**Background**

Tire shops and retreaders set metal studs in winter tires, about a hundred per tire. The moulded holes are much narrower than the stud's flange, so the rubber has to be stretched while the stud goes in. We need a hand-held pneumatic tire stud insertion gun for this work.

**Goals**

- Set one stud per trigger pull, at up to one a second, without doubles.
- Push the stud with at least 1,000 N at the end of the stroke, at the lowest air pressure.
- Enter a hole mouth 5 mm wide and reach at least 11 mm into the tread.
- Trigger: at most 8 mm of travel and 25 N, and it must return by itself.
- Last five million studs. Worn parts that touch the tread must be replaceable without opening the air side.

**Constraints**

- Studs: 9 mm flange, 5 mm body, 11 mm long, with a carbide pin. They arrive by gravity, flange first, through a soft hose of 11 mm bore.
- The gun hangs from a balancer hook of 6 mm wire and must feed with its nose up to 20 degrees off straight down.
- Air: 6.5 to 7.5 bar, through an 8 mm hose to a G1/4 port.
- At most 320 mm long, 70 mm wide and 220 mm high, with everything fitted except the hoses. At most 2 kg.
- Cold workshops, rubber dust, oil and gloved hands.
- 1,000 guns a year.
- We turn, mill, saw, grind, laser cut and weld in house. Outside firms forge, cast, mould, sinter, extrude, press, coil springs, heat-treat and coat for us, and we buy catalogue parts.

## Design

**What the stud asks of the drive**

1. *Bore.* The gun needs 1,000 N at 6.5 bar, after the return force and seal drag. A 45 mm piston gives 1,590 mm² × 0.65 = 1,034 N gross, which the return springs pull below target. A 50 mm piston gives 1,276 N. At 7.5 bar it gives 1,473 N, and I use that as the load on everything in the thrust path; the program's load cases round it up to 7.6 bar and 1,500 N.

2. *Layout.* A hand behind the cylinder needs about 100 mm more length and takes the gun to some 380 mm. A pistol grip under the cylinder keeps it at about 280 mm.

3. *Return.* Air return would need a second supply path and a sealed front chamber. I use springs. One 25 mm spring of 2 mm wire could do it, but its stress range would be about a quarter higher than that of a nested pair. The pair, 25 × 1.8 and 20.2 × 1.5 mm, has a rate of about 1.03 N/mm. Compressed 30.5 mm at rest and 104.5 mm at full stroke, it gives 31 and 108 N.

**One stud at a time**

4. *Feed angle.* The studs come down a tube from above and behind. At 25 degrees the tube passes about 0.7 mm above the front edge of the cylinder barrel; at 24 degrees it would hit it. A steeper tube adds height and turns the stud more sharply, so 25 it is.

5. *Stroke.* The feed opening in the rod's guide ends 58 mm behind the nose face. The rod tip rests at 62 mm, clear of it, and stops 12 mm ahead of the nose. That makes 74 mm.

6. *Separating.* A finger in the top of the head dips a hook 1.9 mm into the 9.6 mm feed channel and holds the queue. The rod closes the channel first, then lifts a cam on the finger by about 0.9 mm. At 8.3 mm from the pivot that is 6 degrees, and the hook, 50 mm from the pivot, rises about 5 mm. The queue slides down onto the rod. On return the hook drops behind the first stud, which falls into the bore alone.

7. *Keeping the stud upright.* Three centering fingers carry the waiting flange on ledges. A cone in the rod tip takes the 5 mm body, and a 3 mm hole behind it clears the pin.

**Opening the rubber**

8. *Three jaws.* Two blades stretch the hole into a slit and let the flange tip. With four, a 3.8 mm blade reaches its full width only 1.9 mm from the axis; with three, at 1.1 mm. Three therefore give stronger tips inside a 5 mm mouth. They lie at 120 degrees and leave the top free for the feed.

9. *The stud does the opening.* Its flange climbs 25 degree ramps inside the jaws, and the rod keeps them open behind it. No separate actuator is needed. A rubber ring closes them.

10. *Thrust path.* If a stud jams, each jaw takes 1,473 / 3 = 490 N. The jaws hook over 3 mm pins in the hardened head. A union nut clamps the head's collar, and its bore keeps the jaws on their pins.

**Air in, air out**

11. *Valve.* A poppet is held shut by the supply and needs two seats that work in turn. I use a spool: supply air sits between two equal O-rings and puts no load on the finger. The price is their drag.

12. *Throttle.* The sleeve's supply port is 2.5 mm, or 4.9 mm². I estimate that the rod then meets the stud at about 2 m/s, and that the cylinder fills in about 0.2 s. A larger port would strike stud and fingers harder. The exhaust leaves through sixteen 1.5 mm holes, 28 mm² in all.

13. *Valve seat.* It runs close under the cylinder, with 1.2 mm of wall below the resting seal. A press fit would strain that wall, so the brass sleeve is bonded.

**Joining two castings within 70 mm**

14. Screws outside the barrel would need 10 mm for each head: 59.5 + 20 = 79.5 mm, too wide. Two M6 screws inside pull a steel ring against a circlip in the cylinder mouth. At 5 Nm they preload about 4.2 kN each, 8.3 kN against 1.5 kN of thrust. With the piston's push on the ring added, the 247 mm² of groove flank see 40 MPa. The ring, with a rubber buffer, is also the piston's front stop, and its crowned bore steadies the springs.

**Making 1,000 a year**

- *Housing and intermediate piece:* A356, gravity die cast, aged to T6, machined and painted. The volume repays these dies, but not pressure dies. They ask for 2 degrees of draft and machining stock.
- *Head:* 42CrMo4, turned, drilled, slit with disc cutters, hardened, ground, nickel plated. The slots run out on the cutter's radius.
- *Jaws and fingers:* O1 tool steel, laser cut and hardened. The jaws are ground; the fingers keep loose side play.
- *Push rod:* 42CrMo4 hexagon bar, turned, induction hardened, ground. The piston's shoulder is the bar's own hexagon.
- *Piston and trigger:* turned acetal. The piston needs no guide ring in aluminium.
- *Retaining ring, union nut, feed tube, valve sleeve:* turned from C45, free-cutting steel, stainless 304 and brass.
- *Springs:* coiled; the return springs are shot peened.
- *Bought:* seals, buffer, circlip, pins, screws, nuts, washer, eye bolt and air fitting.

**Assembly, from the valve forwards**

1. Bond the sleeve into the housing with its dowel holes level. It has no key, but the holes stay in sight.
2. Fit the trigger spring, trigger, dowel and the O-ring that keeps the dowel in.
3. Clamp the piston and seal on the rod; slide them greased into the cylinder. A 51 mm counterbore takes the seal past the circlip groove.
4. Insert the ring with its buffer, then the circlip and springs.
5. Compress the springs with the intermediate piece and tighten both screws from the front.
6. Pin the fingers into the head, hook on the jaws, stretch on both rubber rings and insert the head.
7. Push the feed tube into the head's notch, which keys it; tighten the set screw, then the union nut.
8. Fit the air fitting and eye; test for leaks and set trial studs.

**Against the brief**

The model that follows still has the O-ring spool, the one-piece rod, unguided springs and no rod wiper. All changes asked for below must be in it before release.

- *Thrust:* met by calculation. 1,276 − 108 − about 15 N of seal drag = 1,150 N, against 1,000 N.
- *Hole mouth and reach:* met. The closed tips are about 4.5 mm across just behind their rounded ends, for a 5 mm mouth, and project 13 mm, for a reach of 11 mm. They widen to about 9 mm at the nose, so the mouth stretches as the operator leans on the gun.
- *One stud per pull, 20 degrees off vertical:* to be tested, with oiled and dry studs. I estimate that above a friction of about 0.3 a slow stroke can wedge the next stud on the rod. Dry steel can exceed that, so the cam's timing and the channel's front wall must be worked out for it. The feed tube's end also shows falling studs a narrow rim; its 0.15 mm inner bevel must grow to about 0.5 mm.
- *Studs:* met in size. The path is at least 9.3 mm wide for the 9 mm flange, and the rod's cone takes the 5 mm body. The 11 mm hose fits over the feed tube's taper, 10.5 to 13.95 mm. Bodies of 6.5 mm would not enter the rod's cone.
- *One a second:* to be tested; filling in 0.2 s leaves 0.8 s for the return and the next stud.
- *Trigger travel:* met, 7 mm of the 8 mm allowed.
- *Trigger force:* missed. The spring gives 21 N when pulled and the O-rings an estimated 7 to 14 N, so 28 to 35 N. A lighter spring alone might not return the spool. The two spool O-rings must give way to low-friction seals with at most 5 N of drag together, to be measured cold, and the spring must be 3 N lighter: 21 − 3 + 5 = 23 N. Such seals cost more and may need other grooves.
- *Trigger return:* to be tested. 15 N of spring at rest against the O-rings' 7 to 14 N is a slim margin, and the O-rings must stay greased. With the new seals and spring it becomes 15 − 3 = 12 N against 5 N, still to be tried cold.
- *Five million studs:* to be tested. The return springs work over about 500 MPa, hence the peening; their wire must still be chosen for that range. They are about 7 and 8 mean diameters long and are compressed by two thirds, so they will bow and rub on the ring. They need a guide sleeve ahead of it.
- *Worn parts:* met for the jaws. With the union nut and lock ring off, they lift from their pins. Missed for the rod: it enters the tread between the jaws, where rubber can rub it, and changing it opens the cylinder. It needs a separate tip that comes off from the front, with a joint tested for five million blows.
- *Size:* met, about 280 × 61 × 194 mm, within 320 × 70 × 220 mm.
- *Mass:* met, about 1.8 kg against 2 kg.
- *Hook and air port:* met. The eye is 10 mm inside, for 6 mm wire; the port is G1/4 with a fitting for 8 mm hose.
- *Cold, dust and gloves:* to be tested. Nothing wipes the rod, so the intermediate piece needs a wiper ring around it. Cold stiffens the rubber rings that close jaws and fingers; the buyer has yet to name the lowest temperature, which decides their rubber. NBR and acetal resist the oil.

design.py (build123d, millimetres) builds the pieces and their assembly, and ends with product, the parts list, where each made piece names the folder of its shop programs. Its other words: bodies: what moves as one, the first standing still; joins: how the copies of a body hold; joints: a tree, each at 0 in the pose drawn; flexible: thin and springy; stops: copies that meet at the end of a range; followers: pushed along until they touch; springs: their two ends; order: each copy with the way it comes from, and how far; show: about six seconds of the product at work; stands: false if it is held, hung or bolted down; yearly: how many are made in a year; spec: the ratings, loads, sizes and flows of such a product.

FILE: design.py
"""Pneumatic tire stud insertion gun. Round pieces lie along x, their front toward -x."""
from math import acos, cos, degrees, radians, sin, sqrt, tan

from build123d import *


EDGE, DRAFT, POINT, REAM = 0.5, 2, 140, 0.5  # edge break, casting draft, drill point, stock for reaming

# Head, from its nose
HEAD_L, HEAD_D, NOSE_D, NOSE_R, CONE_L = 72, 41.7, 20, 2.5, 30
COLLAR_X, COLLAR_END, COLLAR_D, SPIGOT_D, SPIGOT_LEAD = 52, 57, 48.8, 44.9, 2
CHANNEL_D, CHANNEL_L, FEED_D, GUIDE_D = 9.7, 42, 9.6, 8  # for standard tire studs with a 9 mm flange and a 5 mm body
FEED_MOUTH_D, MUZZLE_D, MUZZLE_L = 10.2, 10, 22  # the stud's path widens at each step, so that no ledge faces the flange
FEED_X, FEED_ANGLE, NOTCH_AT, NOTCH_W = 38, 25, 34.5, 14.1
LOCK_X, LOCK_RING = 14.3, (27, 5)  # O-rings: bore, cord
HEAD_RING_X, HEAD_RING, HEAD_GROOVE_W = 46, (27, 2.5), 3.15  # in a plain groove ahead of the collar
GROOVE_D, SADDLE_R = 26, 13.9  # both rings are lifted off their grooves by saddles on the fingers' backs
JAW_ANGLES, SLOT_W, TOP_SLOT_W = (30, 150, 270), 4, 2.5
JAW_SAW_D, JAW_SAW, JAW_SEAT_L = 63, (34, 32.5), 17  # a slanted cut seats the jaw, a plunge to this centre takes the finger
TOP_SAW_D, TOP_SAWS, GATE_SEAT_R = 50, [(16, 27.5), (40, 29.3)], 6  # two plunges leave a seat for the separating finger
JAW_PIVOT, FINGER_PIVOT, PIVOT_HOLE, HEEL_R = (35.5, 16.3), (54.5, 20.8), 3.2, 3.2
GATE_PIVOT, PIN_D = (9, 8), 3
PIVOT_PIN_L, SPRING_PIN_L, DOWEL_L = 18, 12, 14

# Jaws and fingers, as (x, distance from the axis, corner radius)
JAW_T, JAW_REACH, JAW_TIP_R, JAW_LAND, JAW_ROUND = 3.8, 13, 1.8, 0.5, 1.5
JAW_BACK, JAW_CREST = [(1.5, 4.7, 5), (12, 12.4, 10)], (29.5, 20.6)
JAW_KNEE, JAW_RAMP, JAW_HOOK, JAW_LEAD = (0, 1.4, 5), 25, 3.15, 1.4  # the heel hooks over its pin, and the nut keeps it on
FINGER_T, FINGER_EYE, FINGER_FOOT = 3.42, 2.9, 35  # the foot lies on the slot's run-out, so many degrees up
FINGER_LEDGE = [(23, 3.5, 0.8), (25.4, 3.5, 0.8), (26.3, 5, 0.3)]  # the next stud stands upright on the three ledges
FINGER_FACE = [(38, 5, 5), (44, 6.7, 5)]  # lines the slot, then clears the feed channel
FINGER_BACK = [(48.5, SADDLE_R, 1), (43.5, SADDLE_R, 1), (40, 10.5, 3), (23, 6.5, 0.8)]
GATE_T, HOOK_AT, HOOK_TIP, HOOK_BACK = 2.28, 25, 2.9, 7  # separating finger
HOOK_RAKE = 1.4  # the hook's face lies along its swing, so it doesn't lift the queue
GATE_CAM = [(13, 5.2, 2), (17, 2.9, 2), (25.5, 5, 2)]  # a long ramp ahead of the waiting stud; the rod alone lifts the hook clear
GATE_FOOT = [(27.5, GATE_SEAT_R, 2), (39, GATE_SEAT_R, 5)]
GATE_BACK = [(50.5, SADDLE_R, 5), (44, SADDLE_R, 3), (39, 11, 5), (24, 11, 5), (18, SADDLE_R, 3), (11.5, SADDLE_R, 2)]

# Union nut, from its front face
NUT_X, NUT_D, NUT_L, NUT_BORE, NUT_BEVEL = 33, 59, 10.7, 42, 5
NUT_THREAD, NUT_PITCH, RELIEF_D, RELIEF_W = 52, 1.5, 49.5, 2.15  # M52 x 1.5
NUT_END, NUT_LEAD = COLLAR_X - NUT_X, 1.5  # the lead-in clears the heels of the fingers
SPANNER_X, SPANNER_D, SPANNER_L = 7.5, 4.1, 4  # on the far side, for a hook spanner with a 4 mm pin (35 Nm)

# Intermediate piece, from its front face
MID_X, MID_L, MID_D, PILOT_D, PILOT_L = 44, 76, 60, 50.95, 4.5
THREAD_L, MOUTH_D, SEAT_D, SOCKET_D, SOCKET_L, ROD_HOLE = 10, 55, 49, 45, 28.2, 10.5
SEAT_L = COLLAR_END - MID_X
SPRING_SEAT_X, SPRING_SEAT_D, ROOM_X, ROOM_D = 39.5, 25.5, 44.5, 43
WINDOW_X, WINDOW_D = 18.5, 12  # over the separating finger's hook
BOSS_D, BOSS_END, BOSS_R, BLEND_R = 24, 86.5, 4.5, 5
VENT_X, VENT_W = 74.5, 12
SCREW_D, SCREW_L, SCREW_SEAT = 6, 55, 34.3  # 5 Nm, to spare the circlip's groove
SCREW_Y, SCREW_HOLE, SCREW_SINK = 18, 6.6, 11
SET_AT, SET_D, SET_L = 72, 5, 6

# Feed tube, from its lower end
TUBE_SEAT, TUBE_D, TUBE_L, TAPER_L, TUBE_TIP = 14, 13.95, 103.5, 40, 10.5
TUBE_BORE, TUBE_BORE_L, TUBE_ENTRY, TUBE_LEAD = 9.5, 68, 9.3, 0.15  # a stud that passes the entry runs free in the reamed bore

# Housing, from the cylinder's mouth
HOUSING_X = MID_X + MID_L
BARREL_D, HOUSING_L, TAIL_X, TAIL_ANGLE, TAIL_R = 59.5, 123.5, 103.5, 35, 4
NECK_R = 4  # the grip blends into the barrel with one radius
BORE, BORE_L, RECESS_D, RECESS_L = 50, 102.5, 32.5, 16.5
COUNTERBORE, LEAD_ANGLE = 51, 30  # lets the seal's lip pass the groove untouched, and its step backs the retaining ring
CLIP_X, CLIP_T, CLIP_GROOVE_D, CLIP_GROOVE_W = 5, 2, 54, 2.15  # DIN 472 for a 51 bore; the screws draw the clip onto the front flank
CRESCENT_D, CRESCENT_W, CRESCENT_DROP = 40, 3, 7  # the port from the valve into the cylinder
BADGE_X, BADGE_Y, BADGE_D = 84, 30.4, 24
INLET, RAKE, GRIP_WIDEST, BUTT_R = (123.5, -115.5), 20, 11, 2.5
# Grip sections: height above the butt, front, back
GRIP_ROWS = [(-2, -11, 26, 29), (2, -14.5, 26.2, 29), (6, -16.3, 26.4, 29), (11, -14, 26.6, 28.5), (16, -12.6, 26.8, 28),
             (22, -13.2, 27, 28), (31, -14, 27.4, 28), (42, -14, 27.8, 28), (54, -13, 28.3, 27.5), (63, -11.5, 28.7, 27),
             (69, -10.5, 29, 26.5), (74, -11.6, 29.2, 26.5), (79, -16, 29.4, 27), (84, -22.5, 29.5, 28), (92, -27, 29.5, 31),
             (106, -30, 27, 42)]
FACET, FACET_Y = [(0, 3.5), (16, 3.5), (11, 25)], 14.8
# Both passages end short of the valve seat, in line with ports that a keyseat cutter opens from inside it
PASSAGE_D, PASSAGE_POINT, SUPPLY_L, EXHAUST_X, EXHAUST_L = 10, 118, 75, 18.5, 73.5
INLET_D, INLET_PITCH, INLET_DRILL, INLET_TAP_L, INLET_DRILL_L = 13.157, 1.337, 11.8, 12.5, 15  # G1/4
INLET_SPOT_D, SPOT_DEPTH, FITTING_D, FITTING_L = 19, 0.5, 12.5, 14.5
EYE_SEAT, EYE_D, EYE_IN, EYE_SPOT_D = (113.2, 22), 6, 8.5, 13
EYE_TAP_L, EYE_DRILL_L, EYE_RIB_Z, EYE_RIB_D = 10, 11.6, 15, 11  # a rib keeps the hole blind

# Valve, from the sleeve's front face
VALVE_AT, VALVE_ANGLE, VALVE_FACE = (77, -39.7), 15, 4.5
SLEEVE_SEAT, SLEEVE_D, SLEEVE_L, SLEEVE_LEAD_X, SLEEVE_BORE = 15, 14.95, 35.5, 34, 10  # a bonded slip fit, which doesn't strain that wall
VALVE_ROOM, VALVE_SPRING_SEAT = (13, 40.5), (9.5, 43)  # diameter, end
GALLERY_D, GALLERY = 12.5, (24.7, 31)
JET_D, JET_XS, JETS = 1.5, (25.6, 26.8), 8  # two staggered rows of cylinder ports, set forward to give the spring room
UNDERCUT_D, UNDERCUT, UNDERCUT_RAMP = 10.6, (24.7, 27.7), 0.7  # keeps the edges of the jets off the O-ring
SUPPLY_PORT_X, SUPPLY_PORT_D = 19, 2.5  # holds the rod to about 2 m/s; through both walls, so it is open whenever the dowel lies level
PORT_D, PORT_W, PORT_DROP = 12.5, 5, 4  # the housing's supply and exhaust ports are crescents
PORT_ENDS = (SUPPLY_PORT_X + PORT_W / 2, VALVE_ROOM[1])
ENTRY_D, ENTRY = 10.5, (4.6, 5.6)  # the O-rings pass the dowel holes unsqueezed
DOWEL_X, DOWEL_HOLE, KEEPER_RING = 2.7, 3.1, (13.5, 1.5)
TRAVEL, STEM_D, STEM_SLOT_W = 7, 9.9, 3.4
PAD_X, PAD_D, PAD_RIM_X, PAD_NECK_X, PAD_HOLLOW_X, PAD_HOLLOW_R, PAD_R = -16.5, 20, -13, -8, -15, 36, 2  # a cone with two flats
PAD_BLEND = 1  # rounds the rear edges of the flats
PAD_W, WAIST_D, WAIST, SPOOL_END, PEG_D, PEG_END = 11, 6.5, (10, 20), 24.4, 6.8, 28
SPOOL_RING, SPOOL_RING_XS, SPOOL_GROOVE_D, SPOOL_GROOVE_W = (7, 1.5), (7.5, 22.2), 7.4, 2  # greased, like the lip seal

# Drive
RING_D, RING_T = 50.8, 7  # the retaining ring is the piston's front stop
RING_BORE, RING_MOUTH = 26, 28  # its crowned bore steadies the springs
BUFFER_D, BUFFER_T = 50.5, 2  # a rubber washer takes the blow, and grips the bore to keep the ring's holes in line
PISTON_D, PISTON_L, SEAL_SEAT_D, SEAL_SEAT, PISTON_BACK_D, SEAL_L = 49.7, 12.5, 40, (3.5, 9), 45, 5
PISTON_HOLE, PISTON_DISH, WASHER_SEAT_D, WASHER_T = 8, 1, 16.5, 1.6  # the dish centres the springs
RING_X, PISTON_X = HOUSING_X + CLIP_X + CLIP_T, HOUSING_X + BORE_L - PISTON_L
BUFFER_X, DISH_X = RING_X + RING_T, PISTON_X + PISTON_DISH
COUNTERBORE_L, STROKE = BUFFER_X - HOUSING_X, PISTON_X - BUFFER_X - BUFFER_T
ROD_X, ROD_L, ROD_D, ROD_EDGE = 62, 170.5, 7.85, 0.3  # the rod stops 1 short of the jaw tips
CUP_MOUTH, CUP_D, CUP_L = 6.4, 3, 3  # the cone centres the stud's body, and the hole clears its carbide pin
HEX_AF, HEX_L, HEX_END = 12.7, 7, DISH_X - ROD_X  # the piston's shoulder and the spanner's hold, in one piece with the rod
ROD_NECK_D, ROD_NECK_R, ROD_NECK_X = 8.3, 1, HEX_END - HEX_L - 3  # the grinding wheel's run-out
SHANK_D, ROD_THREAD, ROD_PITCH, ROD_THREAD_L = 7.97, 8, 1.25, 12.5  # the lock nut takes 2 Nm
ROD_RING_X, ROD_RING, ROD_GROOVE_D, ROD_GROOVE_W = HEX_END + 4.5, (5.5, 1.5), 5.6, 2  # seals the piston on the plain shank
SPRING_X = MID_X + SPRING_SEAT_X
# Springs: outside, wire, fitted length, active coils
OUTER_SPRING = (25, 1.8, DISH_X - SPRING_X, 14, 158)
INNER_SPRING = (20.2, 1.5, DISH_X - SPRING_X, 18, 158)
TRIGGER_SPRING = (9, 0.8, VALVE_SPRING_SEAT[1] - SPOOL_END, 9.5, 38)

ALONG, ACROSS = Rot(0, 90, 0), Rot(90, 0, 0)  # turn z along the gun, or across it
FEED = Pos(FEED_X, 0, 0) * Rot(0, -FEED_ANGLE, 0)
RAMP = Pos(JAW_KNEE[:2]) * Rot(0, 0, JAW_RAMP)
MID_FEED = Pos(-MID_X, 0, 0) * FEED
SPANNER = Pos(SPANNER_X, NUT_D / 2, 0) * Rot(0, 0, -90)
VALVE = Pos(VALVE_AT[0], 0, VALVE_AT[1]) * Rot(0, -VALVE_ANGLE, 0)
GRIP = Pos(INLET[0], 0, INLET[1]) * Rot(0, -RAKE, 0)
EYE = Pos(EYE_SEAT[0], 0, EYE_SEAT[1]) * Rot(0, TAIL_ANGLE, 0)
UP, DOWN = (Align.CENTER, Align.CENTER, Align.MIN), (Align.CENTER, Align.CENTER, Align.MAX)


def slope(angle):
    return tan(radians(angle))


def outline(*corners):
    """A sketch through corners (x, y); a third number rounds that corner."""
    with BuildSketch() as sketch:
        with BuildLine():
            Polyline([c[:2] for c in corners], close=True)
        make_face()
        for x, y, radius in (c for c in corners if len(c) == 3):
            fillet(sketch.vertices().sort_by_distance((x, y, 0))[0], radius)
    return sketch.sketch


def stepped(start, *steps):
    """Half section of a shaft or bore that runs from start in steps of (diameter, end)."""
    corners = [(start, 0)]
    for d, end in steps:
        corners += [(corners[-1][0], d / 2), (end, d / 2)]
    return outline(*corners, (steps[-1][1], 0))


def drilled(d, depth, angle=POINT):
    """Half section of a hole along x that ends in the drill's point."""
    return outline((0, 0), (0, d / 2), (depth, d / 2), (depth + d / 2 / slope(angle / 2), 0))


def funnel(x, d):
    """Half section of a lead-in that narrows from d at x."""
    return outline((x, 0), (x, d / 2), (x + d / 2 / slope(LEAD_ANGLE), 0))


def groove(start, end, d):
    return outline((start, d / 2), (end, d / 2), (end, d), (start, d))


def rims(builder, *places):
    """The round edges at places (x, diameter)."""
    circles = builder.edges().filter_by(GeomType.CIRCLE)
    return [e for e in circles for x, d in places if abs(e.arc_center.X - x) + abs(2 * e.radius - d) < 0.01]


def drafted_end(half=28):
    """All that lies beyond x = 0, leaning in by the draft on both sides of the parting plane."""
    with BuildPart() as p:
        extrude(outline((0, 0), (-40 * slope(DRAFT), -40), (30, -40), (30, 40), (-40 * slope(DRAFT), 40)), half, both=True)
    return p.part


def by_feed(along, above, *radius):
    """A corner measured along and above the axis of the feed channel."""
    at = (FEED * Pos(along, 0, above)).position
    return at.X, at.Z, *radius


def housing_body():
    """The outside of the housing: barrel and grip, with a round and a pointed pad on each side."""
    tail = BARREL_D / 2 - (HOUSING_L - TAIL_X) * slope(TAIL_ANGLE)
    with BuildPart() as finger_room:
        add(VALVE * Pos(VALVE_FACE, 0, 0) * Rot(0, 0, 180) * drafted_end())
        revolve(stepped(0, (BARREL_D, TAIL_X)), Axis.X, mode=Mode.SUBTRACT)
    with BuildPart() as p:
        for height, front, back, thickness in GRIP_ROWS:
            with BuildSketch(Plane(GRIP * Pos(GRIP_WIDEST, 0, height))):
                with BuildLine():
                    EllipticalCenterArc((0, 0), GRIP_WIDEST - front, thickness / 2, start_angle=90, arc_size=180)
                    EllipticalCenterArc((0, 0), back - GRIP_WIDEST, thickness / 2, start_angle=-90, arc_size=180)
                make_face()
        loft()
        add(GRIP * ALONG * drafted_end(), mode=Mode.SUBTRACT)
        fillet(p.edges(Select.NEW).filter_by(GeomType.LINE, reverse=True), BUTT_R)
        revolve(ACROSS * outline((0, 0), (0, BARREL_D / 2), (TAIL_X, BARREL_D / 2, 5), (HOUSING_L, tail, TAIL_R), (HOUSING_L, 0)), Axis.X)
        fillet(p.edges(Select.NEW), NECK_R)
        add([finger_room.part, Pos(HOUSING_L - 0.1, 0, 0) * drafted_end()], mode=Mode.SUBTRACT)
        with BuildPart():
            with BuildSketch(Plane.XZ.offset(BADGE_Y)):
                with Locations((BADGE_X, 0)):
                    Circle(BADGE_D / 2)
            extrude(amount=-4, taper=-5)
            with BuildSketch(Plane(GRIP * ACROSS).offset(FACET_Y)):
                Polygon(FACET, align=None)
            extrude(amount=-5, taper=-20)
            mirror(about=Plane.XZ)
    return p.part


def housing_recess():
    """The cored room for the lock nut behind the cylinder."""
    with BuildPart() as p:
        revolve(outline((BORE_L - 3, 0), (BORE_L - 3, RECESS_D / 2), (BORE_L + RECESS_L, RECESS_D / 2 - 1), (BORE_L + RECESS_L, 0)), Axis.X)
        with Locations(EYE * Pos(0, 0, -EYE_IN)):
            Box(40, 40, 10, align=UP, mode=Mode.SUBTRACT)
        with Locations(Pos(BORE_L - 3, 0, EYE_RIB_Z) * ALONG):
            Cone(EYE_RIB_D / 2, EYE_RIB_D / 2 + 1, RECESS_L + 4, align=UP, mode=Mode.SUBTRACT)
        fillet(p.edges().filter_by_position(Axis.X, BORE_L - 2, HOUSING_L), 1.5)
    return p.part


def make_housing():
    with BuildPart() as p:
        add(housing_body())
        with BuildSketch():
            add(stepped(0, (COUNTERBORE, CLIP_X), (CLIP_GROOVE_D, CLIP_X + CLIP_GROOVE_W), (COUNTERBORE, COUNTERBORE_L), (BORE, BORE_L)))
            add([funnel(0, COUNTERBORE + 2 * EDGE), funnel(COUNTERBORE_L, COUNTERBORE)])
        revolve(axis=Axis.X, mode=Mode.SUBTRACT)
        add(housing_recess(), mode=Mode.SUBTRACT)
        with Locations(Pos(BORE_L, 0, -CRESCENT_DROP) * ALONG):
            Cylinder(CRESCENT_D / 2, CRESCENT_W, align=DOWN, mode=Mode.SUBTRACT)
        with BuildSketch(*[Plane(VALVE * Pos(x, 0, -PORT_DROP / 2) * ALONG) for x in PORT_ENDS]):
            SlotCenterToCenter(PORT_DROP, PORT_D)
        extrude(amount=-PORT_W, mode=Mode.SUBTRACT)
        rising = [GRIP * Pos(x, 0, 0) * Rot(0, -90, 0) for x in (0, EXHAUST_X)]
        holes = [(VALVE, stepped(0, (SLEEVE_SEAT, SLEEVE_L - REAM), (SLEEVE_SEAT - REAM, SLEEVE_L), VALVE_ROOM, VALVE_SPRING_SEAT)),
                 (rising[0], stepped(-1, (INLET_SPOT_D, SPOT_DEPTH), (INLET_D, INLET_TAP_L))),
                 (rising[0], drilled(INLET_DRILL, INLET_DRILL_L)),
                 (rising[0], drilled(PASSAGE_D, SUPPLY_L, PASSAGE_POINT)),
                 (rising[1], Pos(-1, 0) * drilled(PASSAGE_D, EXHAUST_L + 1, PASSAGE_POINT)),
                 (EYE * ALONG, stepped(-3, (EYE_SPOT_D, 0), (EYE_D, EYE_TAP_L))), (EYE * ALONG, drilled(EYE_D - 1, EYE_DRILL_L))]
        for place, section in holes:
            revolve(place * section, place.x_axis, mode=Mode.SUBTRACT)
    return p.part


def intermediate_body():
    """Barrel and feed boss of the intermediate piece, overlong at both ends."""
    with BuildPart() as p:
        with BuildSketch(Plane(MID_FEED * Pos(BOSS_END + 1, 0, -BOSS_D / 2) * ALONG)):
            SlotCenterToCenter(BOSS_D, BOSS_D)
        extrude(amount=-50)
        add(MID_FEED * Pos(BOSS_END, 0, 0) * drafted_end(2 * BOSS_D), mode=Mode.SUBTRACT)
        fillet([e for e in p.edges(Select.NEW) if abs(e.center().Y) > 1], BOSS_R)
        revolve(stepped(-10, (MID_D, MID_L + 20)), Axis.X)
        fillet(p.edges(Select.NEW), BLEND_R)
    return p.part


def intermediate_room():
    """The cored room for the springs, with the notch that vents it under the feed tube."""
    end = MID_L + 10
    with BuildPart() as p:
        revolve(outline((ROOM_X, 0), (ROOM_X, ROOM_D / 2, 1), (end, ROOM_D / 2 + (end - ROOM_X) * slope(DRAFT)), (end, 0)), Axis.X)
        revolve(MID_FEED * stepped(0, (TUBE_SEAT + 4, BOSS_END)), MID_FEED.x_axis, mode=Mode.SUBTRACT)
        notch = outline((0, -VENT_W / 2, 1), (20, -VENT_W / 2 - 1), (20, VENT_W / 2 + 1), (0, VENT_W / 2, 1))
        extrude(Pos(VENT_X, 0, MID_D / 2) * Rot(0, FEED_ANGLE, 0) * notch, 12, both=True)
    return p.part


def make_intermediate_piece():
    with BuildPart() as p:
        add(intermediate_body())
        revolve(stepped(0, (2 * MID_D, MID_L), (PILOT_D, MID_L + PILOT_L)), Axis.X, mode=Mode.INTERSECT)
        chamfer(rims(p, (0, MID_D), (MID_L + PILOT_L, PILOT_D)), EDGE)
        revolve(stepped(0, (NUT_THREAD, THREAD_L), (SEAT_D, SEAT_L), (SOCKET_D, SOCKET_L), (ROD_HOLE, SPRING_SEAT_X),
                        (SPRING_SEAT_D, ROOM_X + 5)), Axis.X, mode=Mode.SUBTRACT)
        chamfer(rims(p, (0, NUT_THREAD)), (MOUTH_D - NUT_THREAD) / 2)
        chamfer(rims(p, (SEAT_L, SOCKET_D)), EDGE)
        add(intermediate_room(), mode=Mode.SUBTRACT)
        revolve(MID_FEED * stepped(NOTCH_AT - 2, (TUBE_SEAT, BOSS_END + 10)), MID_FEED.x_axis, mode=Mode.SUBTRACT)
        with Locations((WINDOW_X, 0, 0)):
            Cylinder(WINDOW_D / 2, MID_D, align=UP, mode=Mode.SUBTRACT)
        with Locations(MID_FEED * Pos(SET_AT, 0, 0)):
            Cylinder(SET_D / 2, BOSS_D, align=UP, mode=Mode.SUBTRACT)
        with Locations([Pos(SCREW_SEAT, y, 0) * ALONG for y in (SCREW_Y, -SCREW_Y)]):
            Cylinder(SCREW_SINK / 2, SCREW_SEAT, align=DOWN, mode=Mode.SUBTRACT)
            Cylinder(SCREW_HOLE / 2, 15, align=UP, mode=Mode.SUBTRACT)
    return p.part

def make_head():
    with BuildPart() as p:
        revolve(outline((0, 0), (0, NOSE_D / 2, NOSE_R), (CONE_L, HEAD_D / 2), (CONE_L, 0)), Axis.X)
        revolve(stepped(CONE_L, (HEAD_D, COLLAR_X), (COLLAR_D, COLLAR_END), (SPIGOT_D, HEAD_L)), Axis.X)
        chamfer(rims(p, (HEAD_L, SPIGOT_D)), SPIGOT_LEAD)
        with BuildSketch():
            with Locations((LOCK_X, (GROOVE_D + LOCK_RING[1]) / 2 + 2)):
                SlotCenterToCenter(4, LOCK_RING[1], rotation=90)
            add(groove(HEAD_RING_X - HEAD_GROOVE_W / 2, HEAD_RING_X + HEAD_GROOVE_W / 2, GROOVE_D))
            add([drilled(MUZZLE_D, MUZZLE_L), drilled(CHANNEL_D, CHANNEL_L), stepped(0, (GUIDE_D, HEAD_L))])
        revolve(axis=Axis.X, mode=Mode.SUBTRACT)
        chamfer(rims(p, (HEAD_L, GUIDE_D)), EDGE)
        revolve(FEED * stepped(0, (FEED_D, NOTCH_AT)), FEED.x_axis, mode=Mode.SUBTRACT)
        revolve(FEED * Rot(0, 180, 0) * funnel(-NOTCH_AT, FEED_MOUTH_D), FEED.x_axis, mode=Mode.SUBTRACT)
        with Locations(FEED * Pos(NOTCH_AT, 0, 0) * ALONG):  # the feed tube's end keys the head
            Box(30, NOTCH_W, 10, align=UP, mode=Mode.SUBTRACT)
        with BuildSketch(*[Plane(Rot(angle, 0, 0)) for angle in JAW_ANGLES]):
            with Locations(RAMP * Pos(0, JAW_SAW_D / 2)):
                SlotCenterToCenter(2 * JAW_SEAT_L, JAW_SAW_D)
            with Locations(JAW_SAW):
                Circle(JAW_SAW_D / 2)
        extrude(amount=SLOT_W / 2, both=True, mode=Mode.SUBTRACT)
        with BuildSketch(Plane.XZ):
            with Locations((0, GATE_SEAT_R + TOP_SAW_D / 2)):
                SlotCenterToCenter(2 * TOP_SAWS[1][0], TOP_SAW_D)
            with Locations(TOP_SAWS):
                Circle(TOP_SAW_D / 2)
        extrude(amount=TOP_SLOT_W / 2, both=True, mode=Mode.SUBTRACT)
        with Locations(ACROSS * Pos(GATE_PIVOT), *[Rot(a, 0, 0) * Pos(pivot) for a in JAW_ANGLES for pivot in (JAW_PIVOT, FINGER_PIVOT)]):
            Hole(PIN_D / 2)
    return p.part


def make_jaw():
    bottom, top = JAW_PIVOT[1] - HEEL_R, JAW_CREST[1]
    heel = top - JAW_PIVOT[1]
    ramp, end = JAW_KNEE[0] + (bottom - JAW_KNEE[1]) / slope(JAW_RAMP), JAW_PIVOT[0] + heel
    with BuildPart() as p:
        extrude(outline((-JAW_REACH, -5), (-JAW_REACH, JAW_TIP_R, JAW_TIP_R), *JAW_BACK, JAW_CREST, (HEAD_L, top), (HEAD_L, -5)), JAW_T / 2, both=True)
        back = [f for f in p.faces() if f.normal_at().X < -0.1]
        fillet([e for f in back for e in f.edges().filter_by(Plane.XY)], JAW_ROUND)
        inside = outline((-JAW_REACH - 1, JAW_LAND), JAW_KNEE, (ramp, bottom, 5), (end, bottom, 1), (end, top, heel), (-JAW_REACH - 1, top))
        extrude(inside, JAW_T, both=True, mode=Mode.INTERSECT)
        for side in (1, -1):  # bevels on which the three tips meet
            split(bisect_by=Plane(Rot(side * 60, 0, 0)), keep=Keep.BOTTOM if side > 0 else Keep.TOP)
        with BuildSketch():
            with Locations((JAW_PIVOT[0], bottom)):
                SlotCenterToCenter(2 * HEEL_R, JAW_HOOK, rotation=90)
                Trapezoid(JAW_HOOK + 2 * JAW_LEAD * slope(LEAD_ANGLE), JAW_LEAD, 90 - LEAD_ANGLE, align=(Align.CENTER, Align.MIN))
        extrude(amount=JAW_T, both=True, mode=Mode.SUBTRACT)
    return p.part


def centering_outline():
    x, y = FINGER_PIVOT
    foot = JAW_SAW[0] + JAW_SAW_D / 2 * sin(radians(FINGER_FOOT)), JAW_SAW[1] - JAW_SAW_D / 2 * cos(radians(FINGER_FOOT))
    heel = [(x + FINGER_EYE, y - 1.5, 3), (x + FINGER_EYE, y + FINGER_EYE, 2.7), (x - 1.5, y + FINGER_EYE, 2)]
    return outline(*FINGER_LEDGE, *FINGER_FACE, foot, *heel, *FINGER_BACK)


def separating_outline():
    roof, front = FEED_D / 2 + 0.25, GATE_PIVOT[0] - HEEL_R
    hook = [by_feed(HOOK_AT - 2.5, roof, 1), by_feed(HOOK_AT - 1.5, HOOK_TIP, 0.5), by_feed(HOOK_AT, HOOK_TIP, 0.3),
            by_feed(HOOK_AT + HOOK_RAKE, HOOK_BACK, 1)]
    return outline((front, GATE_CAM[0][1], 2.5), *GATE_CAM, *GATE_FOOT, *hook, *GATE_BACK, (front, GATE_PIVOT[1] + 2, 3))


def finger(sketch, thickness, pivot):
    with BuildPart() as p:
        extrude(sketch, thickness / 2, both=True)
        with Locations(pivot):
            Hole(PIVOT_HOLE / 2)
    return p.part


def make_centering_finger():
    return finger(centering_outline(), FINGER_T, FINGER_PIVOT)


def make_separating_finger():
    return finger(separating_outline(), GATE_T, GATE_PIVOT)


def make_union_nut():
    with BuildPart() as p:
        revolve(stepped(0, (NUT_D, NUT_L), (RELIEF_D, NUT_L + RELIEF_W), (NUT_THREAD, NUT_END)), Axis.X)
        revolve(stepped(0, (NUT_BORE, NUT_END)), Axis.X, mode=Mode.SUBTRACT)
        chamfer(rims(p, (0, NUT_D)), NUT_BEVEL)
        chamfer(rims(p, (NUT_END, NUT_THREAD)), 2 * EDGE)
        chamfer(rims(p, (NUT_END, NUT_BORE)), NUT_LEAD)
        chamfer(rims(p, (0, NUT_BORE), (NUT_L, NUT_D)), EDGE)
        revolve(SPANNER * drilled(SPANNER_D, SPANNER_L), SPANNER.x_axis, mode=Mode.SUBTRACT)
    return p.part


def make_feed_tube():
    with BuildPart() as p:
        revolve(outline((0, 0), (0, TUBE_D / 2), (TUBE_L - TAPER_L, TUBE_D / 2), (TUBE_L, TUBE_TIP / 2), (TUBE_L, 0)), Axis.X)
        revolve(stepped(0, (TUBE_BORE, TUBE_BORE_L), (TUBE_ENTRY, TUBE_L)), Axis.X, mode=Mode.SUBTRACT)
        chamfer(rims(p, (0, TUBE_D)), EDGE)
        chamfer(rims(p, (TUBE_L, TUBE_ENTRY)), TUBE_LEAD)
    return p.part


def make_push_rod():
    with BuildPart() as p:
        revolve(stepped(0, (ROD_D, ROD_NECK_X), (ROD_NECK_D, HEX_END), (SHANK_D, ROD_L - ROD_THREAD_L), (ROD_THREAD, ROD_L)), Axis.X)
        with BuildSketch(Plane.YZ.offset(HEX_END)):
            RegularPolygon(HEX_AF / 2, 6, major_radius=False)
        extrude(amount=-HEX_L)
        fillet(rims(p, (HEX_END - HEX_L, ROD_NECK_D)), ROD_NECK_R)
        chamfer(rims(p, (0, ROD_D)), ROD_EDGE)
        chamfer(rims(p, (ROD_L, ROD_THREAD)), 2 * EDGE)
        revolve(drilled(CUP_D, CUP_L), Axis.X, mode=Mode.SUBTRACT)
        chamfer(rims(p, (0, CUP_D)), (CUP_MOUTH - CUP_D) / 2)
        revolve(groove(ROD_RING_X - ROD_GROOVE_W / 2, ROD_RING_X + ROD_GROOVE_W / 2, ROD_GROOVE_D), Axis.X, mode=Mode.SUBTRACT)
    return p.part


def make_piston():
    with BuildPart() as p:
        revolve(stepped(0, (PISTON_D, SEAL_SEAT[0]), (SEAL_SEAT_D, SEAL_SEAT[1]), (PISTON_BACK_D, PISTON_L)), Axis.X)
        revolve(stepped(0, (SPRING_SEAT_D, PISTON_DISH), (PISTON_HOLE, PISTON_L - WASHER_T), (WASHER_SEAT_D, PISTON_L)), Axis.X, mode=Mode.SUBTRACT)
        chamfer(rims(p, (0, PISTON_D), (PISTON_DISH, PISTON_HOLE)), EDGE)
        chamfer(rims(p, (PISTON_L, PISTON_BACK_D)), 2 * EDGE)
    return p.part


def make_retaining_ring():
    with BuildPart() as p:
        with BuildSketch():
            with BuildLine():
                crown = ThreePointArc((0, RING_MOUTH / 2), (RING_T / 2, RING_BORE / 2), (RING_T, RING_MOUTH / 2))
                Polyline(crown @ 1, (RING_T, RING_D / 2), (0, RING_D / 2), crown @ 0)
            make_face()
        revolve(axis=Axis.X)
        chamfer(rims(p, (0, RING_D), (RING_T, RING_D)), EDGE)
        with Locations([Pos(0, y, 0) * ALONG for y in (SCREW_Y, -SCREW_Y)]):
            Hole(SCREW_D / 2)
    return p.part


def jet_places():
    return [Pos(x, 0, 0) * Rot((k + row / 2) * 360 / JETS, 0, 0) for row, x in enumerate(JET_XS) for k in range(JETS)]


def make_valve_sleeve():
    with BuildPart() as p:
        revolve(stepped(0, (SLEEVE_D, GALLERY[0]), (GALLERY_D, GALLERY[1]), (SLEEVE_D, SLEEVE_LEAD_X)), Axis.X)
        revolve(outline((SLEEVE_LEAD_X, 0), (SLEEVE_LEAD_X, SLEEVE_D / 2), (SLEEVE_L, SLEEVE_D / 2 - EDGE), (SLEEVE_L, 0)), Axis.X)
        revolve(stepped(0, (SLEEVE_BORE, SLEEVE_L)), Axis.X, mode=Mode.SUBTRACT)
        revolve(outline((0, 0), (0, ENTRY_D / 2), (ENTRY[0], ENTRY_D / 2), (ENTRY[1], SLEEVE_BORE / 2)), Axis.X, mode=Mode.SUBTRACT)
        revolve(outline((UNDERCUT[0] - UNDERCUT_RAMP, SLEEVE_BORE / 2), *[(x, UNDERCUT_D / 2) for x in UNDERCUT],
                        (UNDERCUT[1] + UNDERCUT_RAMP, SLEEVE_BORE / 2)), Axis.X, mode=Mode.SUBTRACT)
        chamfer(rims(p, (0, SLEEVE_D), (SLEEVE_L, SLEEVE_BORE)), EDGE)
        revolve(groove(DOWEL_X - KEEPER_RING[1] / 2, DOWEL_X + KEEPER_RING[1] / 2, KEEPER_RING[0]), Axis.X, mode=Mode.SUBTRACT)
        with Locations(Pos(DOWEL_X, 0, 0) * ACROSS):
            Hole(DOWEL_HOLE / 2)
        with Locations((SUPPLY_PORT_X, 0, 0)):
            Hole(SUPPLY_PORT_D / 2)
        with Locations(jet_places()):
            Cylinder(JET_D / 2, SLEEVE_D, align=UP, mode=Mode.SUBTRACT)
    return p.part


def make_trigger():
    with BuildPart() as slab:
        with BuildSketch():
            Rectangle(80, PAD_D + 4)
            with Locations((PAD_HOLLOW_X - PAD_HOLLOW_R, 0)):
                Circle(PAD_HOLLOW_R, mode=Mode.SUBTRACT)
        extrude(amount=PAD_W / 2, both=True)
        fillet(slab.edges().filter_by(GeomType.CIRCLE), PAD_R)
    with BuildPart() as p:
        revolve(outline((PAD_X, 0), (PAD_X, PAD_D / 2), (PAD_RIM_X, PAD_D / 2), (PAD_NECK_X, STEM_D / 2, PAD_R), (0, STEM_D / 2), (0, 0)), Axis.X)
        revolve(stepped(0, (STEM_D, WAIST[0]), (WAIST_D, WAIST[1]), (STEM_D, SPOOL_END), (PEG_D, PEG_END)), Axis.X)
        chamfer(rims(p, (PEG_END, PEG_D)), EDGE)
        for x in SPOOL_RING_XS:
            revolve(groove(x - SPOOL_GROOVE_W / 2, x + SPOOL_GROOVE_W / 2, SPOOL_GROOVE_D), Axis.X, mode=Mode.SUBTRACT)
        add(slab.part, mode=Mode.INTERSECT)
        flats = p.faces().filter_by(Plane.XY)
        fillet(flats.edges().filter_by_position(Axis.X, PAD_RIM_X, PAD_NECK_X), PAD_BLEND)
        with BuildSketch():
            with Locations((DOWEL_X - TRAVEL / 2, 0)):
                SlotOverall(TRAVEL + PIN_D, STEM_SLOT_W)
        extrude(amount=STEM_D, both=True, mode=Mode.SUBTRACT)
    return p.part


def make_sleeve(outside, wall, length, *_):
    """A washer, or a coil spring at its fitted length."""
    with BuildPart() as p:
        Cylinder(outside / 2, length, align=UP)
        Hole(outside / 2 - wall)
    return p.part


# Bought parts
def make_o_ring(bore, cord):
    with BuildPart() as p:
        Torus((bore + cord) / 2, cord / 2)
    return p.part


def make_dowel():
    with BuildPart() as p:
        Cylinder(PIN_D / 2, DOWEL_L, align=UP)
        chamfer(p.edges().filter_by(GeomType.CIRCLE), 0.3)
    return p.part


def make_spring_pin(length):
    with BuildPart() as p:
        Cylinder(PIN_D / 2 + 0.01, length)
        Hole(PIN_D / 2 - 0.6)
        with Locations((0, -PIN_D / 2)):
            Box(0.3, PIN_D, length, mode=Mode.SUBTRACT)
    return p.part


def make_nut(d, flats, height, collar=0):
    with BuildPart() as p:
        Cylinder(flats / sqrt(3), height, align=UP)
        chamfer(p.edges().filter_by(GeomType.CIRCLE), flats / 15)
        with BuildSketch():
            RegularPolygon(flats / 2, 6, major_radius=False)
        extrude(amount=height, mode=Mode.INTERSECT)
        if collar:
            Cylinder(flats / 2 - 0.4, height + collar, align=UP)
            fillet(p.edges().sort_by(Axis.Z)[-1], 1.2)
        Hole(d / 2)
    return p.part


def make_cap_screw():
    with BuildPart() as p:
        Cylinder(5, SCREW_D, align=UP)
        Cylinder(SCREW_D / 2, SCREW_L, align=DOWN)
        chamfer([p.edges().sort_by(Axis.Z)[k] for k in (0, -1)], EDGE)
        with BuildSketch(Plane.XY.offset(SCREW_D)):
            RegularPolygon(2.5, 6, major_radius=False)
        extrude(amount=-3.3, mode=Mode.SUBTRACT)
    return p.part


def make_set_screw():
    with BuildPart() as p:
        Cylinder(SET_D / 2, SET_L, align=DOWN)
        chamfer(p.edges().filter_by(GeomType.CIRCLE), EDGE)
        Box(0.8, SET_D, 1.5, align=DOWN, mode=Mode.SUBTRACT)
    return p.part


def make_circlip():
    with BuildPart() as p:
        with BuildSketch():
            Circle(CLIP_GROOVE_D / 2)
            with Locations((-1, 0)):
                Circle(CLIP_GROOVE_D / 2 - 3.6, mode=Mode.SUBTRACT)
            with PolarLocations(23.1, 2, 165, 60):
                Circle(2.6)
                Circle(1.25, mode=Mode.SUBTRACT)
            with Locations((-BORE / 2, 0)):
                Rectangle(12, 7, mode=Mode.SUBTRACT)
        extrude(amount=CLIP_T)
    return p.part


def make_lip_seal():
    inner, outer, flare, lip = SEAL_SEAT_D / 2, BORE / 2, 0.4, 1.4
    with BuildPart() as p:
        revolve(outline((0, inner), (0, outer - 0.1), (SEAL_L, outer + flare), (SEAL_L, outer + flare - lip), (1.5, (inner + outer) / 2, 0.5),
                        (SEAL_L, inner - flare + lip), (SEAL_L, inner - flare)), Axis.X)
    return p.part


def make_eye_bolt():
    ring, neck, rise = 8, 6, 5.5
    with BuildPart() as p:
        with BuildLine(Plane.XZ):
            shank = Line((0, -EYE_IN), (0, rise))
            bend = JernArc(shank @ 1, shank % 1, neck, degrees(acos(neck / (neck + ring))))
            JernArc(bend @ 1, bend % 1, ring, -315)
        with BuildSketch(Plane.XY.offset(-EYE_IN)):
            Circle(EYE_D / 2)
        sweep()
    return p.part


def make_air_fitting():
    with BuildPart() as p:
        revolve(stepped(-FITTING_L, (FITTING_D, 1.2 - FITTING_L), (10.5, 0), (INLET_D, 9.5)), Axis.X)
        add(Rot(0, -90, 0) * make_nut(8, 14, 10))
        revolve(stepped(-FITTING_L, (8, 3), (6, 9.5)), Axis.X, mode=Mode.SUBTRACT)
    return p.part


GUN = Pos(0, 0, -(GRIP * Pos(-FITTING_D / 2, 0, SPOT_DEPTH - FITTING_L)).position.Z)
AT_VALVE, AT_GRIP, AT_EYE = (GUN * Pos(HOUSING_X, 0, 0) * frame for frame in (VALVE, GRIP, EYE))
SLOTS = [GUN * Rot(angle, 0, 0) for angle in JAW_ANGLES]


def at(x, y=0):
    return GUN * Pos(x, y, 0)


def in_valve(x):
    return AT_VALVE * Pos(x, 0, 0)

if __name__ == "__main__":
    jaw, centering_finger, cap_screw, pivot_pin = make_jaw(), make_centering_finger(), make_cap_screw(), make_spring_pin(PIVOT_PIN_L)
    assembly = Compound(children=[
        at(HOUSING_X) * make_housing(),  # Housing-1
        at(MID_X) * make_intermediate_piece(),  # Intermediate piece-1
        *[at(MID_X + SCREW_SEAT, y) * Rot(0, -90, 0) * cap_screw for y in (-SCREW_Y, SCREW_Y)],  # Cap screw
        at(RING_X) * make_retaining_ring(),  # Retaining ring-1
        at(HOUSING_X + CLIP_X) * ALONG * make_circlip(),  # Circlip-1
        GUN * make_head(),  # Head-1
        at(NUT_X) * make_union_nut(),  # Union nut-1
        *[slot * jaw for slot in SLOTS],  # Jaw
        *[slot * centering_finger for slot in SLOTS],  # Centering finger
        *[slot * Pos(pivot) * pivot_pin for pivot in (JAW_PIVOT, FINGER_PIVOT) for slot in SLOTS],  # Pivot pin
        GUN * ACROSS * make_separating_finger(),  # Separating finger-1
        GUN * ACROSS * Pos(GATE_PIVOT) * make_spring_pin(SPRING_PIN_L),  # Spring pin-1
        at(LOCK_X) * ALONG * make_o_ring(*LOCK_RING),  # Spring lock ring-1
        at(HEAD_RING_X) * ALONG * make_o_ring(*HEAD_RING),  # Head O-ring-1
        GUN * FEED * Pos(NOTCH_AT, 0, 0) * make_feed_tube(),  # Feed tube-1
        GUN * FEED * Pos(SET_AT, 0, TUBE_D / 2 + SET_L) * make_set_screw(),  # Set screw-1
        at(ROD_X) * ACROSS * make_push_rod(),  # Push rod-1
        at(ROD_X + ROD_RING_X) * ALONG * make_o_ring(*ROD_RING),  # Rod O-ring-1
        at(PISTON_X) * make_piston(),  # Piston-1
        at(BUFFER_X) * ALONG * make_sleeve(BUFFER_D, (BUFFER_D - RING_MOUTH) / 2, BUFFER_T),  # Buffer-1
        at(PISTON_X + SEAL_SEAT[0]) * make_lip_seal(),  # Lip seal-1
        at(PISTON_X + PISTON_L - WASHER_T) * ALONG * make_sleeve(16, 3.8, WASHER_T),  # Washer-1
        at(PISTON_X + PISTON_L) * ALONG * make_nut(ROD_THREAD, 13, 6.8, 2.4),  # Lock nut-1
        at(SPRING_X) * ALONG * make_sleeve(*OUTER_SPRING),  # Outer spring-1
        at(SPRING_X) * ALONG * make_sleeve(*INNER_SPRING),  # Inner spring-1
        AT_VALVE * make_valve_sleeve(),  # Valve sleeve-1
        AT_VALVE * ACROSS * make_trigger(),  # Trigger-1
        *[in_valve(x) * ALONG * make_o_ring(*SPOOL_RING) for x in SPOOL_RING_XS],  # Spool O-ring
        in_valve(SPOOL_END) * ALONG * make_sleeve(*TRIGGER_SPRING),  # Trigger spring-1
        in_valve(DOWEL_X) * ACROSS * Pos(0, 0, -DOWEL_L / 2) * make_dowel(),  # Dowel-1
        in_valve(DOWEL_X) * ALONG * make_o_ring(*KEEPER_RING),  # Keeper O-ring-1
        AT_GRIP * Pos(0, 0, SPOT_DEPTH) * Rot(0, -90, 0) * make_air_fitting(),  # Air fitting-1
        AT_EYE * make_eye_bolt(),  # Eye bolt-1
        AT_EYE * make_nut(EYE_D, 10, 5.2),  # Eye nut-1
    ])


def thread(male, d, pitch, start, end):
    return {"male": male, "d": d, "pitch": pitch, "from": start, "to": end}


def hinge(name, place, opening):
    return {"name": name, "type": "hinge", "on": "frame", "moves": name, "at": place.position, "axis": place.z_axis.direction, "range": sorted((0, opening))}


def ring_spring(copy, lever, x, bore):
    """A rubber ring draws the upper levers together, and the lower one toward the separating finger."""
    saddles = [*((f"{lever} {n}", slot) for n, slot in THREE), ("separator", GUN * ACROSS)]
    ends = [[body, (slot * Pos(x, bore / 2)).position] for body, slot in saddles]
    return [{"copy": copy, "from": ends[k], "to": ends[k + 1]} for k in (0, 2)]


def put(*copies, way, travel):
    return {"put": copies, "from": way, "travel": travel}


def stretch_on(copy):
    return {"put": [copy], "in_place": "opened"}  # a closed rubber ring is stretched into its groove


FRONT, REAR, SIDE = (-1, 0, 0), (1, 0, 0), (0, -1, 0)
VALVE_OUT = -VALVE.x_axis.direction
PRESSURE = 7.6
CYLINDER = at(PISTON_X + PISTON_L - 1.5, (BORE + PISTON_BACK_D) / 4).position
AIR_IN, AIR_OUT = ((AT_GRIP * Pos(x, 0, z)).position for x, z in ((0, 3 - FITTING_L), (EXHAUST_X, 3)))
THREE = list(enumerate(SLOTS, 1))
product = {
    "name": "Pneumatic tire stud insertion gun",
    "yearly": 1000,
    "stands": False,
    "pieces": {  # both castings are aged to T6 before machining
        "Housing": {"folder": "housing", "material": "aluminium A356", "finish": "#b4b4dc paint",
                    "threads": [thread(False, EYE_D, 1, EYE.position, (EYE * Pos(0, 0, -EYE_TAP_L)).position),
                                thread(False, INLET_D, INLET_PITCH, GRIP.position, (GRIP * Pos(0, 0, INLET_TAP_L)).position)]},
        "Intermediate piece": {"folder": "intermediate_piece", "material": "aluminium A356", "finish": "#b4b4dc paint",
                               "threads": [thread(False, NUT_THREAD, NUT_PITCH, (0, 0, 0), (THREAD_L, 0, 0))]},
        "Head": {"folder": "head", "material": "alloy steel 42CrMo4", "finish": "#b8a880 nickel"},
        "Union nut": {"folder": "union_nut", "material": "free-cutting steel 11SMnPb30", "finish": "#b0703c copper",
                      "threads": [thread(True, NUT_THREAD, NUT_PITCH, (NUT_L + RELIEF_W, 0, 0), (NUT_END, 0, 0))]},
        "Jaw": {"folder": "jaw", "material": "tool steel O1", "finish": "polished steel"},
        "Centering finger": {"folder": "centering_finger", "material": "tool steel O1", "finish": "blackened steel"},
        "Separating finger": {"folder": "separating_finger", "material": "tool steel O1", "finish": "blackened steel"},
        "Feed tube": {"folder": "feed_tube", "material": "stainless steel 304", "finish": "#8c989c stainless steel"},
        "Push rod": {"folder": "push_rod", "material": "alloy steel 42CrMo4", "finish": "blackened steel",
                     "threads": [thread(True, ROD_THREAD, ROD_PITCH, (ROD_L, 0, 0), (ROD_L - ROD_THREAD_L, 0, 0))]},
        "Piston": {"folder": "piston", "material": "acetal (POM)", "finish": "#6a3a8c plastic"},  # its own guide ring in the aluminium bore
        "Retaining ring": {"folder": "retaining_ring", "material": "steel C45", "finish": "blackened steel"},
        "Valve sleeve": {"folder": "valve_sleeve", "material": "brass C360", "finish": "brass"},
        "Trigger": {"folder": "trigger", "material": "acetal (POM)", "finish": "#00a0a0 plastic"},
        "Outer spring": {"folder": "outer_spring", "material": "spring steel", "finish": "blackened steel"},
        "Inner spring": {"folder": "inner_spring", "material": "spring steel", "finish": "blackened steel"},
        "Trigger spring": {"folder": "trigger_spring", "material": "spring steel", "finish": "blackened steel"},
        "Cap screw": {"bought": "ISO4762 M6x55"},
        "Lock nut": {"bought": "ISO7040 M8"},
        "Washer": {"bought": "ISO7089 M8"},
        "Eye nut": {"bought": "ISO4032 M6"},
        "Dowel": {"bought": "ISO2338 3x14"},
        "Spring lock ring": {"bought": "O-ring 24 x 5, stretched to 27", "material": "rubber NBR", "finish": "#2424d8 rubber"},
        "Head O-ring": {"bought": "O-ring 24 x 2.5, stretched to 27", "material": "rubber NBR", "finish": "#a0107a rubber"},
        "Spool O-ring": {"bought": "ORING 7x1.5", "material": "rubber NBR"},
        "Keeper O-ring": {"bought": "O-ring 12 x 1.5, stretched to 13.5", "material": "rubber NBR", "finish": "#8040a8 rubber"},
        "Rod O-ring": {"bought": "ORING 5.5x1.5", "material": "rubber NBR"},
        "Buffer": {"bought": "flat rubber washer 50.5 x 28 x 2, 70 Shore A", "material": "rubber NBR", "finish": "black rubber"},
        "Lip seal": {"bought": "U-cup piston lip seal 50 x 40 x 5", "material": "rubber NBR", "finish": "#607890 rubber"},
        "Spring pin": {"bought": "slotted spring pin ISO 8752 3 x 12", "material": "spring steel", "finish": "blackened steel"},
        "Pivot pin": {"bought": "slotted spring pin ISO 8752 3 x 18, hardened", "material": "spring steel", "finish": "blackened steel"},
        "Circlip": {"bought": "internal circlip DIN 472 51 x 2", "material": "spring steel", "finish": "steel", "flexible": True},
        "Set screw": {"bought": "slotted set screw ISO 4766 M5 x 6", "material": "steel", "finish": "zinc steel",
                      "threads": [thread(True, SET_D, 0.8, (0, 0, 0), (0, 0, -SET_L))]},
        "Eye bolt": {"bought": "bent wire eye bolt M6", "material": "steel", "finish": "#c4c000 zinc steel",
                     "threads": [thread(True, EYE_D, 1, (0, 0, 5.5), (0, 0, -EYE_IN))]},
        "Air fitting": {"bought": "push-in fitting R1/4 with thread sealant, for 8 mm hose", "material": "brass", "finish": "nickel",
                        "threads": [thread(True, INLET_D, INLET_PITCH, (0, 0, 0), (9.5, 0, 0))]},
    },
    "bodies": {
        "frame": ["Housing-1"],
        "trigger": ["Trigger-1", "Spool O-ring-1", "Spool O-ring-2"],
        "piston": ["Piston-1", "Lip seal-1", "Push rod-1", "Rod O-ring-1", "Washer-1", "Lock nut-1"],
        **{f"jaw {n}": [f"Jaw-{n}"] for n, _ in THREE},
        **{f"finger {n}": [f"Centering finger-{n}"] for n, _ in THREE},
        "separator": ["Separating finger-1"],
    },
    "joins": [  # cap screws and set screw also get medium threadlocker
        ["Valve sleeve-1", "Housing-1", "glue"],  # anaerobic retaining compound, which also seals; the sleeve is turned level before it sets
        *[[f"Pivot pin-{n}", "Head-1", "press"] for n in range(1, 7)],
        ["Spring pin-1", "Head-1", "press"], ["Circlip-1", "Housing-1", "snap"], ["Buffer-1", "Retaining ring-1", "glue"],
    ],
    "joints": [
        {"name": "trigger", "type": "slide", "on": "frame", "moves": "trigger", "at": AT_VALVE.position, "axis": -VALVE_OUT, "range": [0, TRAVEL]},
        # the piston is also free to turn
        {"name": "piston", "type": "slide", "on": "frame", "moves": "piston", "at": at(PISTON_X).position, "axis": FRONT, "range": [0, STROKE]},
        *[hinge(f"jaw {n}", slot * Pos(JAW_PIVOT), -9.5) for n, slot in THREE],  # to the nut; a flange needs 4.9
        *[hinge(f"finger {n}", slot * Pos(FINGER_PIVOT), -8.5) for n, slot in THREE],  # to the shut jaw; a flange needs 2
        hinge("separator", GUN * ACROSS * Pos(GATE_PIVOT), 8.7),  # the head O-ring cushions it against the nut from 7; a flange needs 6.5
    ],
    "stops": [
        *[{"joint": "trigger", "at": end, "between": ["Trigger-1", "Dowel-1"]} for end in (0, TRAVEL)],
        {"joint": "piston", "at": 0, "between": ["Piston-1", "Housing-1"]},
        {"joint": "piston", "at": STROKE, "between": ["Piston-1", "Buffer-1"]},
        *[{"joint": f"jaw {n}", "at": 0, "between": [f"Jaw-{n}", "Head-1"]} for n, _ in THREE],
        *[{"joint": f"finger {n}", "at": 0, "between": [f"Centering finger-{n}", "Head-1"]} for n, _ in THREE],
        {"joint": "separator", "at": 0, "between": ["Separating finger-1", "Head-1"]},
    ],
    "followers": [  # a stud's flange runs ahead of the rod and lifts each of these first
        *[{"joint": f"jaw {n}", "between": [f"Jaw-{n}", "Push rod-1"], "toward": 1} for n, _ in THREE],
        *[{"joint": f"finger {n}", "between": [f"Centering finger-{n}", "Push rod-1"], "toward": 1} for n, _ in THREE],
        {"joint": "separator", "between": ["Separating finger-1", "Push rod-1"], "toward": -1},
    ],
    "springs": [  # the two rubber rings pull all round and sag into their grooves between the slots
        *ring_spring("Spring lock ring-1", "jaw", LOCK_X, LOCK_RING[0]),
        *ring_spring("Head O-ring-1", "finger", HEAD_RING_X, HEAD_RING[0]),
        # the inner spring is wound left-handed, so that the coils can't lock
        *[{"copy": f"{size} spring-1", "from": ["frame", at(SPRING_X).position], "to": ["piston", at(DISH_X).position]} for size in ("Outer", "Inner")],
        {"copy": "Trigger spring-1", "from": ["trigger", in_valve(SPOOL_END).position], "to": ["frame", in_valve(VALVE_SPRING_SEAT[1]).position]},
    ],
    "order": [
        {"put": ["Housing-1"]},
        put("Valve sleeve-1", way=VALVE_OUT, travel=40),
        put("Trigger spring-1", way=VALVE_OUT, travel=50),
        {"group": "trigger", "steps": [{"put": ["Trigger-1"]}, stretch_on("Spool O-ring-1"), stretch_on("Spool O-ring-2")]},
        put("@trigger", way=VALVE_OUT, travel=40),
        put("Dowel-1", way=SIDE, travel=40),
        stretch_on("Keeper O-ring-1"),
        {"group": "disk", "steps": [{"put": ["Piston-1"]}, stretch_on("Lip seal-1")]},
        {"group": "piston", "steps": [
            {"put": ["Push rod-1"]}, stretch_on("Rod O-ring-1"), put("@disk", way=REAR, travel=30),
            put("Washer-1", way=REAR, travel=20), put("Lock nut-1", way=REAR, travel=20)]},
        put("@piston", way=FRONT, travel=120),
        {"group": "ring", "steps": [{"put": ["Retaining ring-1"]}, put("Buffer-1", way=REAR, travel=10)]},
        put("@ring", way=FRONT, travel=80),
        put("Circlip-1", way=FRONT, travel=80),
        put("Inner spring-1", way=FRONT, travel=150),
        put("Outer spring-1", way=FRONT, travel=150),
        put("Intermediate piece-1", way=FRONT, travel=70),
        put("Cap screw-1", "Cap screw-2", way=FRONT, travel=95),
        {"group": "head", "steps": [
            {"put": ["Head-1"]}, put("Separating finger-1", way=(0, 0, 1), travel=30), put("Spring pin-1", way=SIDE, travel=30),
            *[step for n, slot in THREE for step in (
                put(f"Centering finger-{n}", way=slot.y_axis.direction, travel=30),
                put(f"Pivot pin-{n}", f"Pivot pin-{n + 3}", way=slot.z_axis.direction, travel=40),
                put(f"Jaw-{n}", way=slot.y_axis.direction, travel=30))],
            stretch_on("Head O-ring-1"), stretch_on("Spring lock ring-1")]},
        put("@head", way=FRONT, travel=40),
        put("Feed tube-1", way=FEED.x_axis.direction, travel=60),
        put("Set screw-1", way=FEED.z_axis.direction, travel=15),
        put("Union nut-1", way=FRONT, travel=70),
        put("Air fitting-1", way=-GRIP.z_axis.direction, travel=20),
        {"group": "eye", "steps": [{"put": ["Eye bolt-1"]}, put("Eye nut-1", way=-EYE.z_axis.direction, travel=20)]},
        put("@eye", way=EYE.z_axis.direction, travel=20),
    ],
    "show": [{"move": {"trigger": TRAVEL}, "seconds": 0.7}, {"move": {"piston": STROKE}, "seconds": 2.6},
             {"move": {"trigger": 0}, "seconds": 0.7}, {"move": {"piston": 0}, "seconds": 2}],
    "spec": {
        "size": [282, 60, 194], "grams": 1800, "mates": [["Housing-1", "G1/4"]],
        "work": [{"drive": "trigger", "by": "finger", "out": "trigger", "travel": TRAVEL},
                 {"drive": "piston", "by": "fluid", "out": "piston", "travel": STROKE, "newtons": 1100, "rated": 1380}],
        "loads": [{"in": "Housing-1", "bar": PRESSURE}, {"joint": "piston", "newtons": 1500}],
        "flows": [{"of": "air", "bar": PRESSURE, "in": AIR_IN, "out": CYLINDER, "open": {"trigger": TRAVEL}, "shut": {"trigger": 0}},
                  {"of": "air", "bar": PRESSURE, "in": CYLINDER, "out": AIR_OUT, "open": {"trigger": 0}, "shut": {"trigger": TRAVEL}}],
    },
}
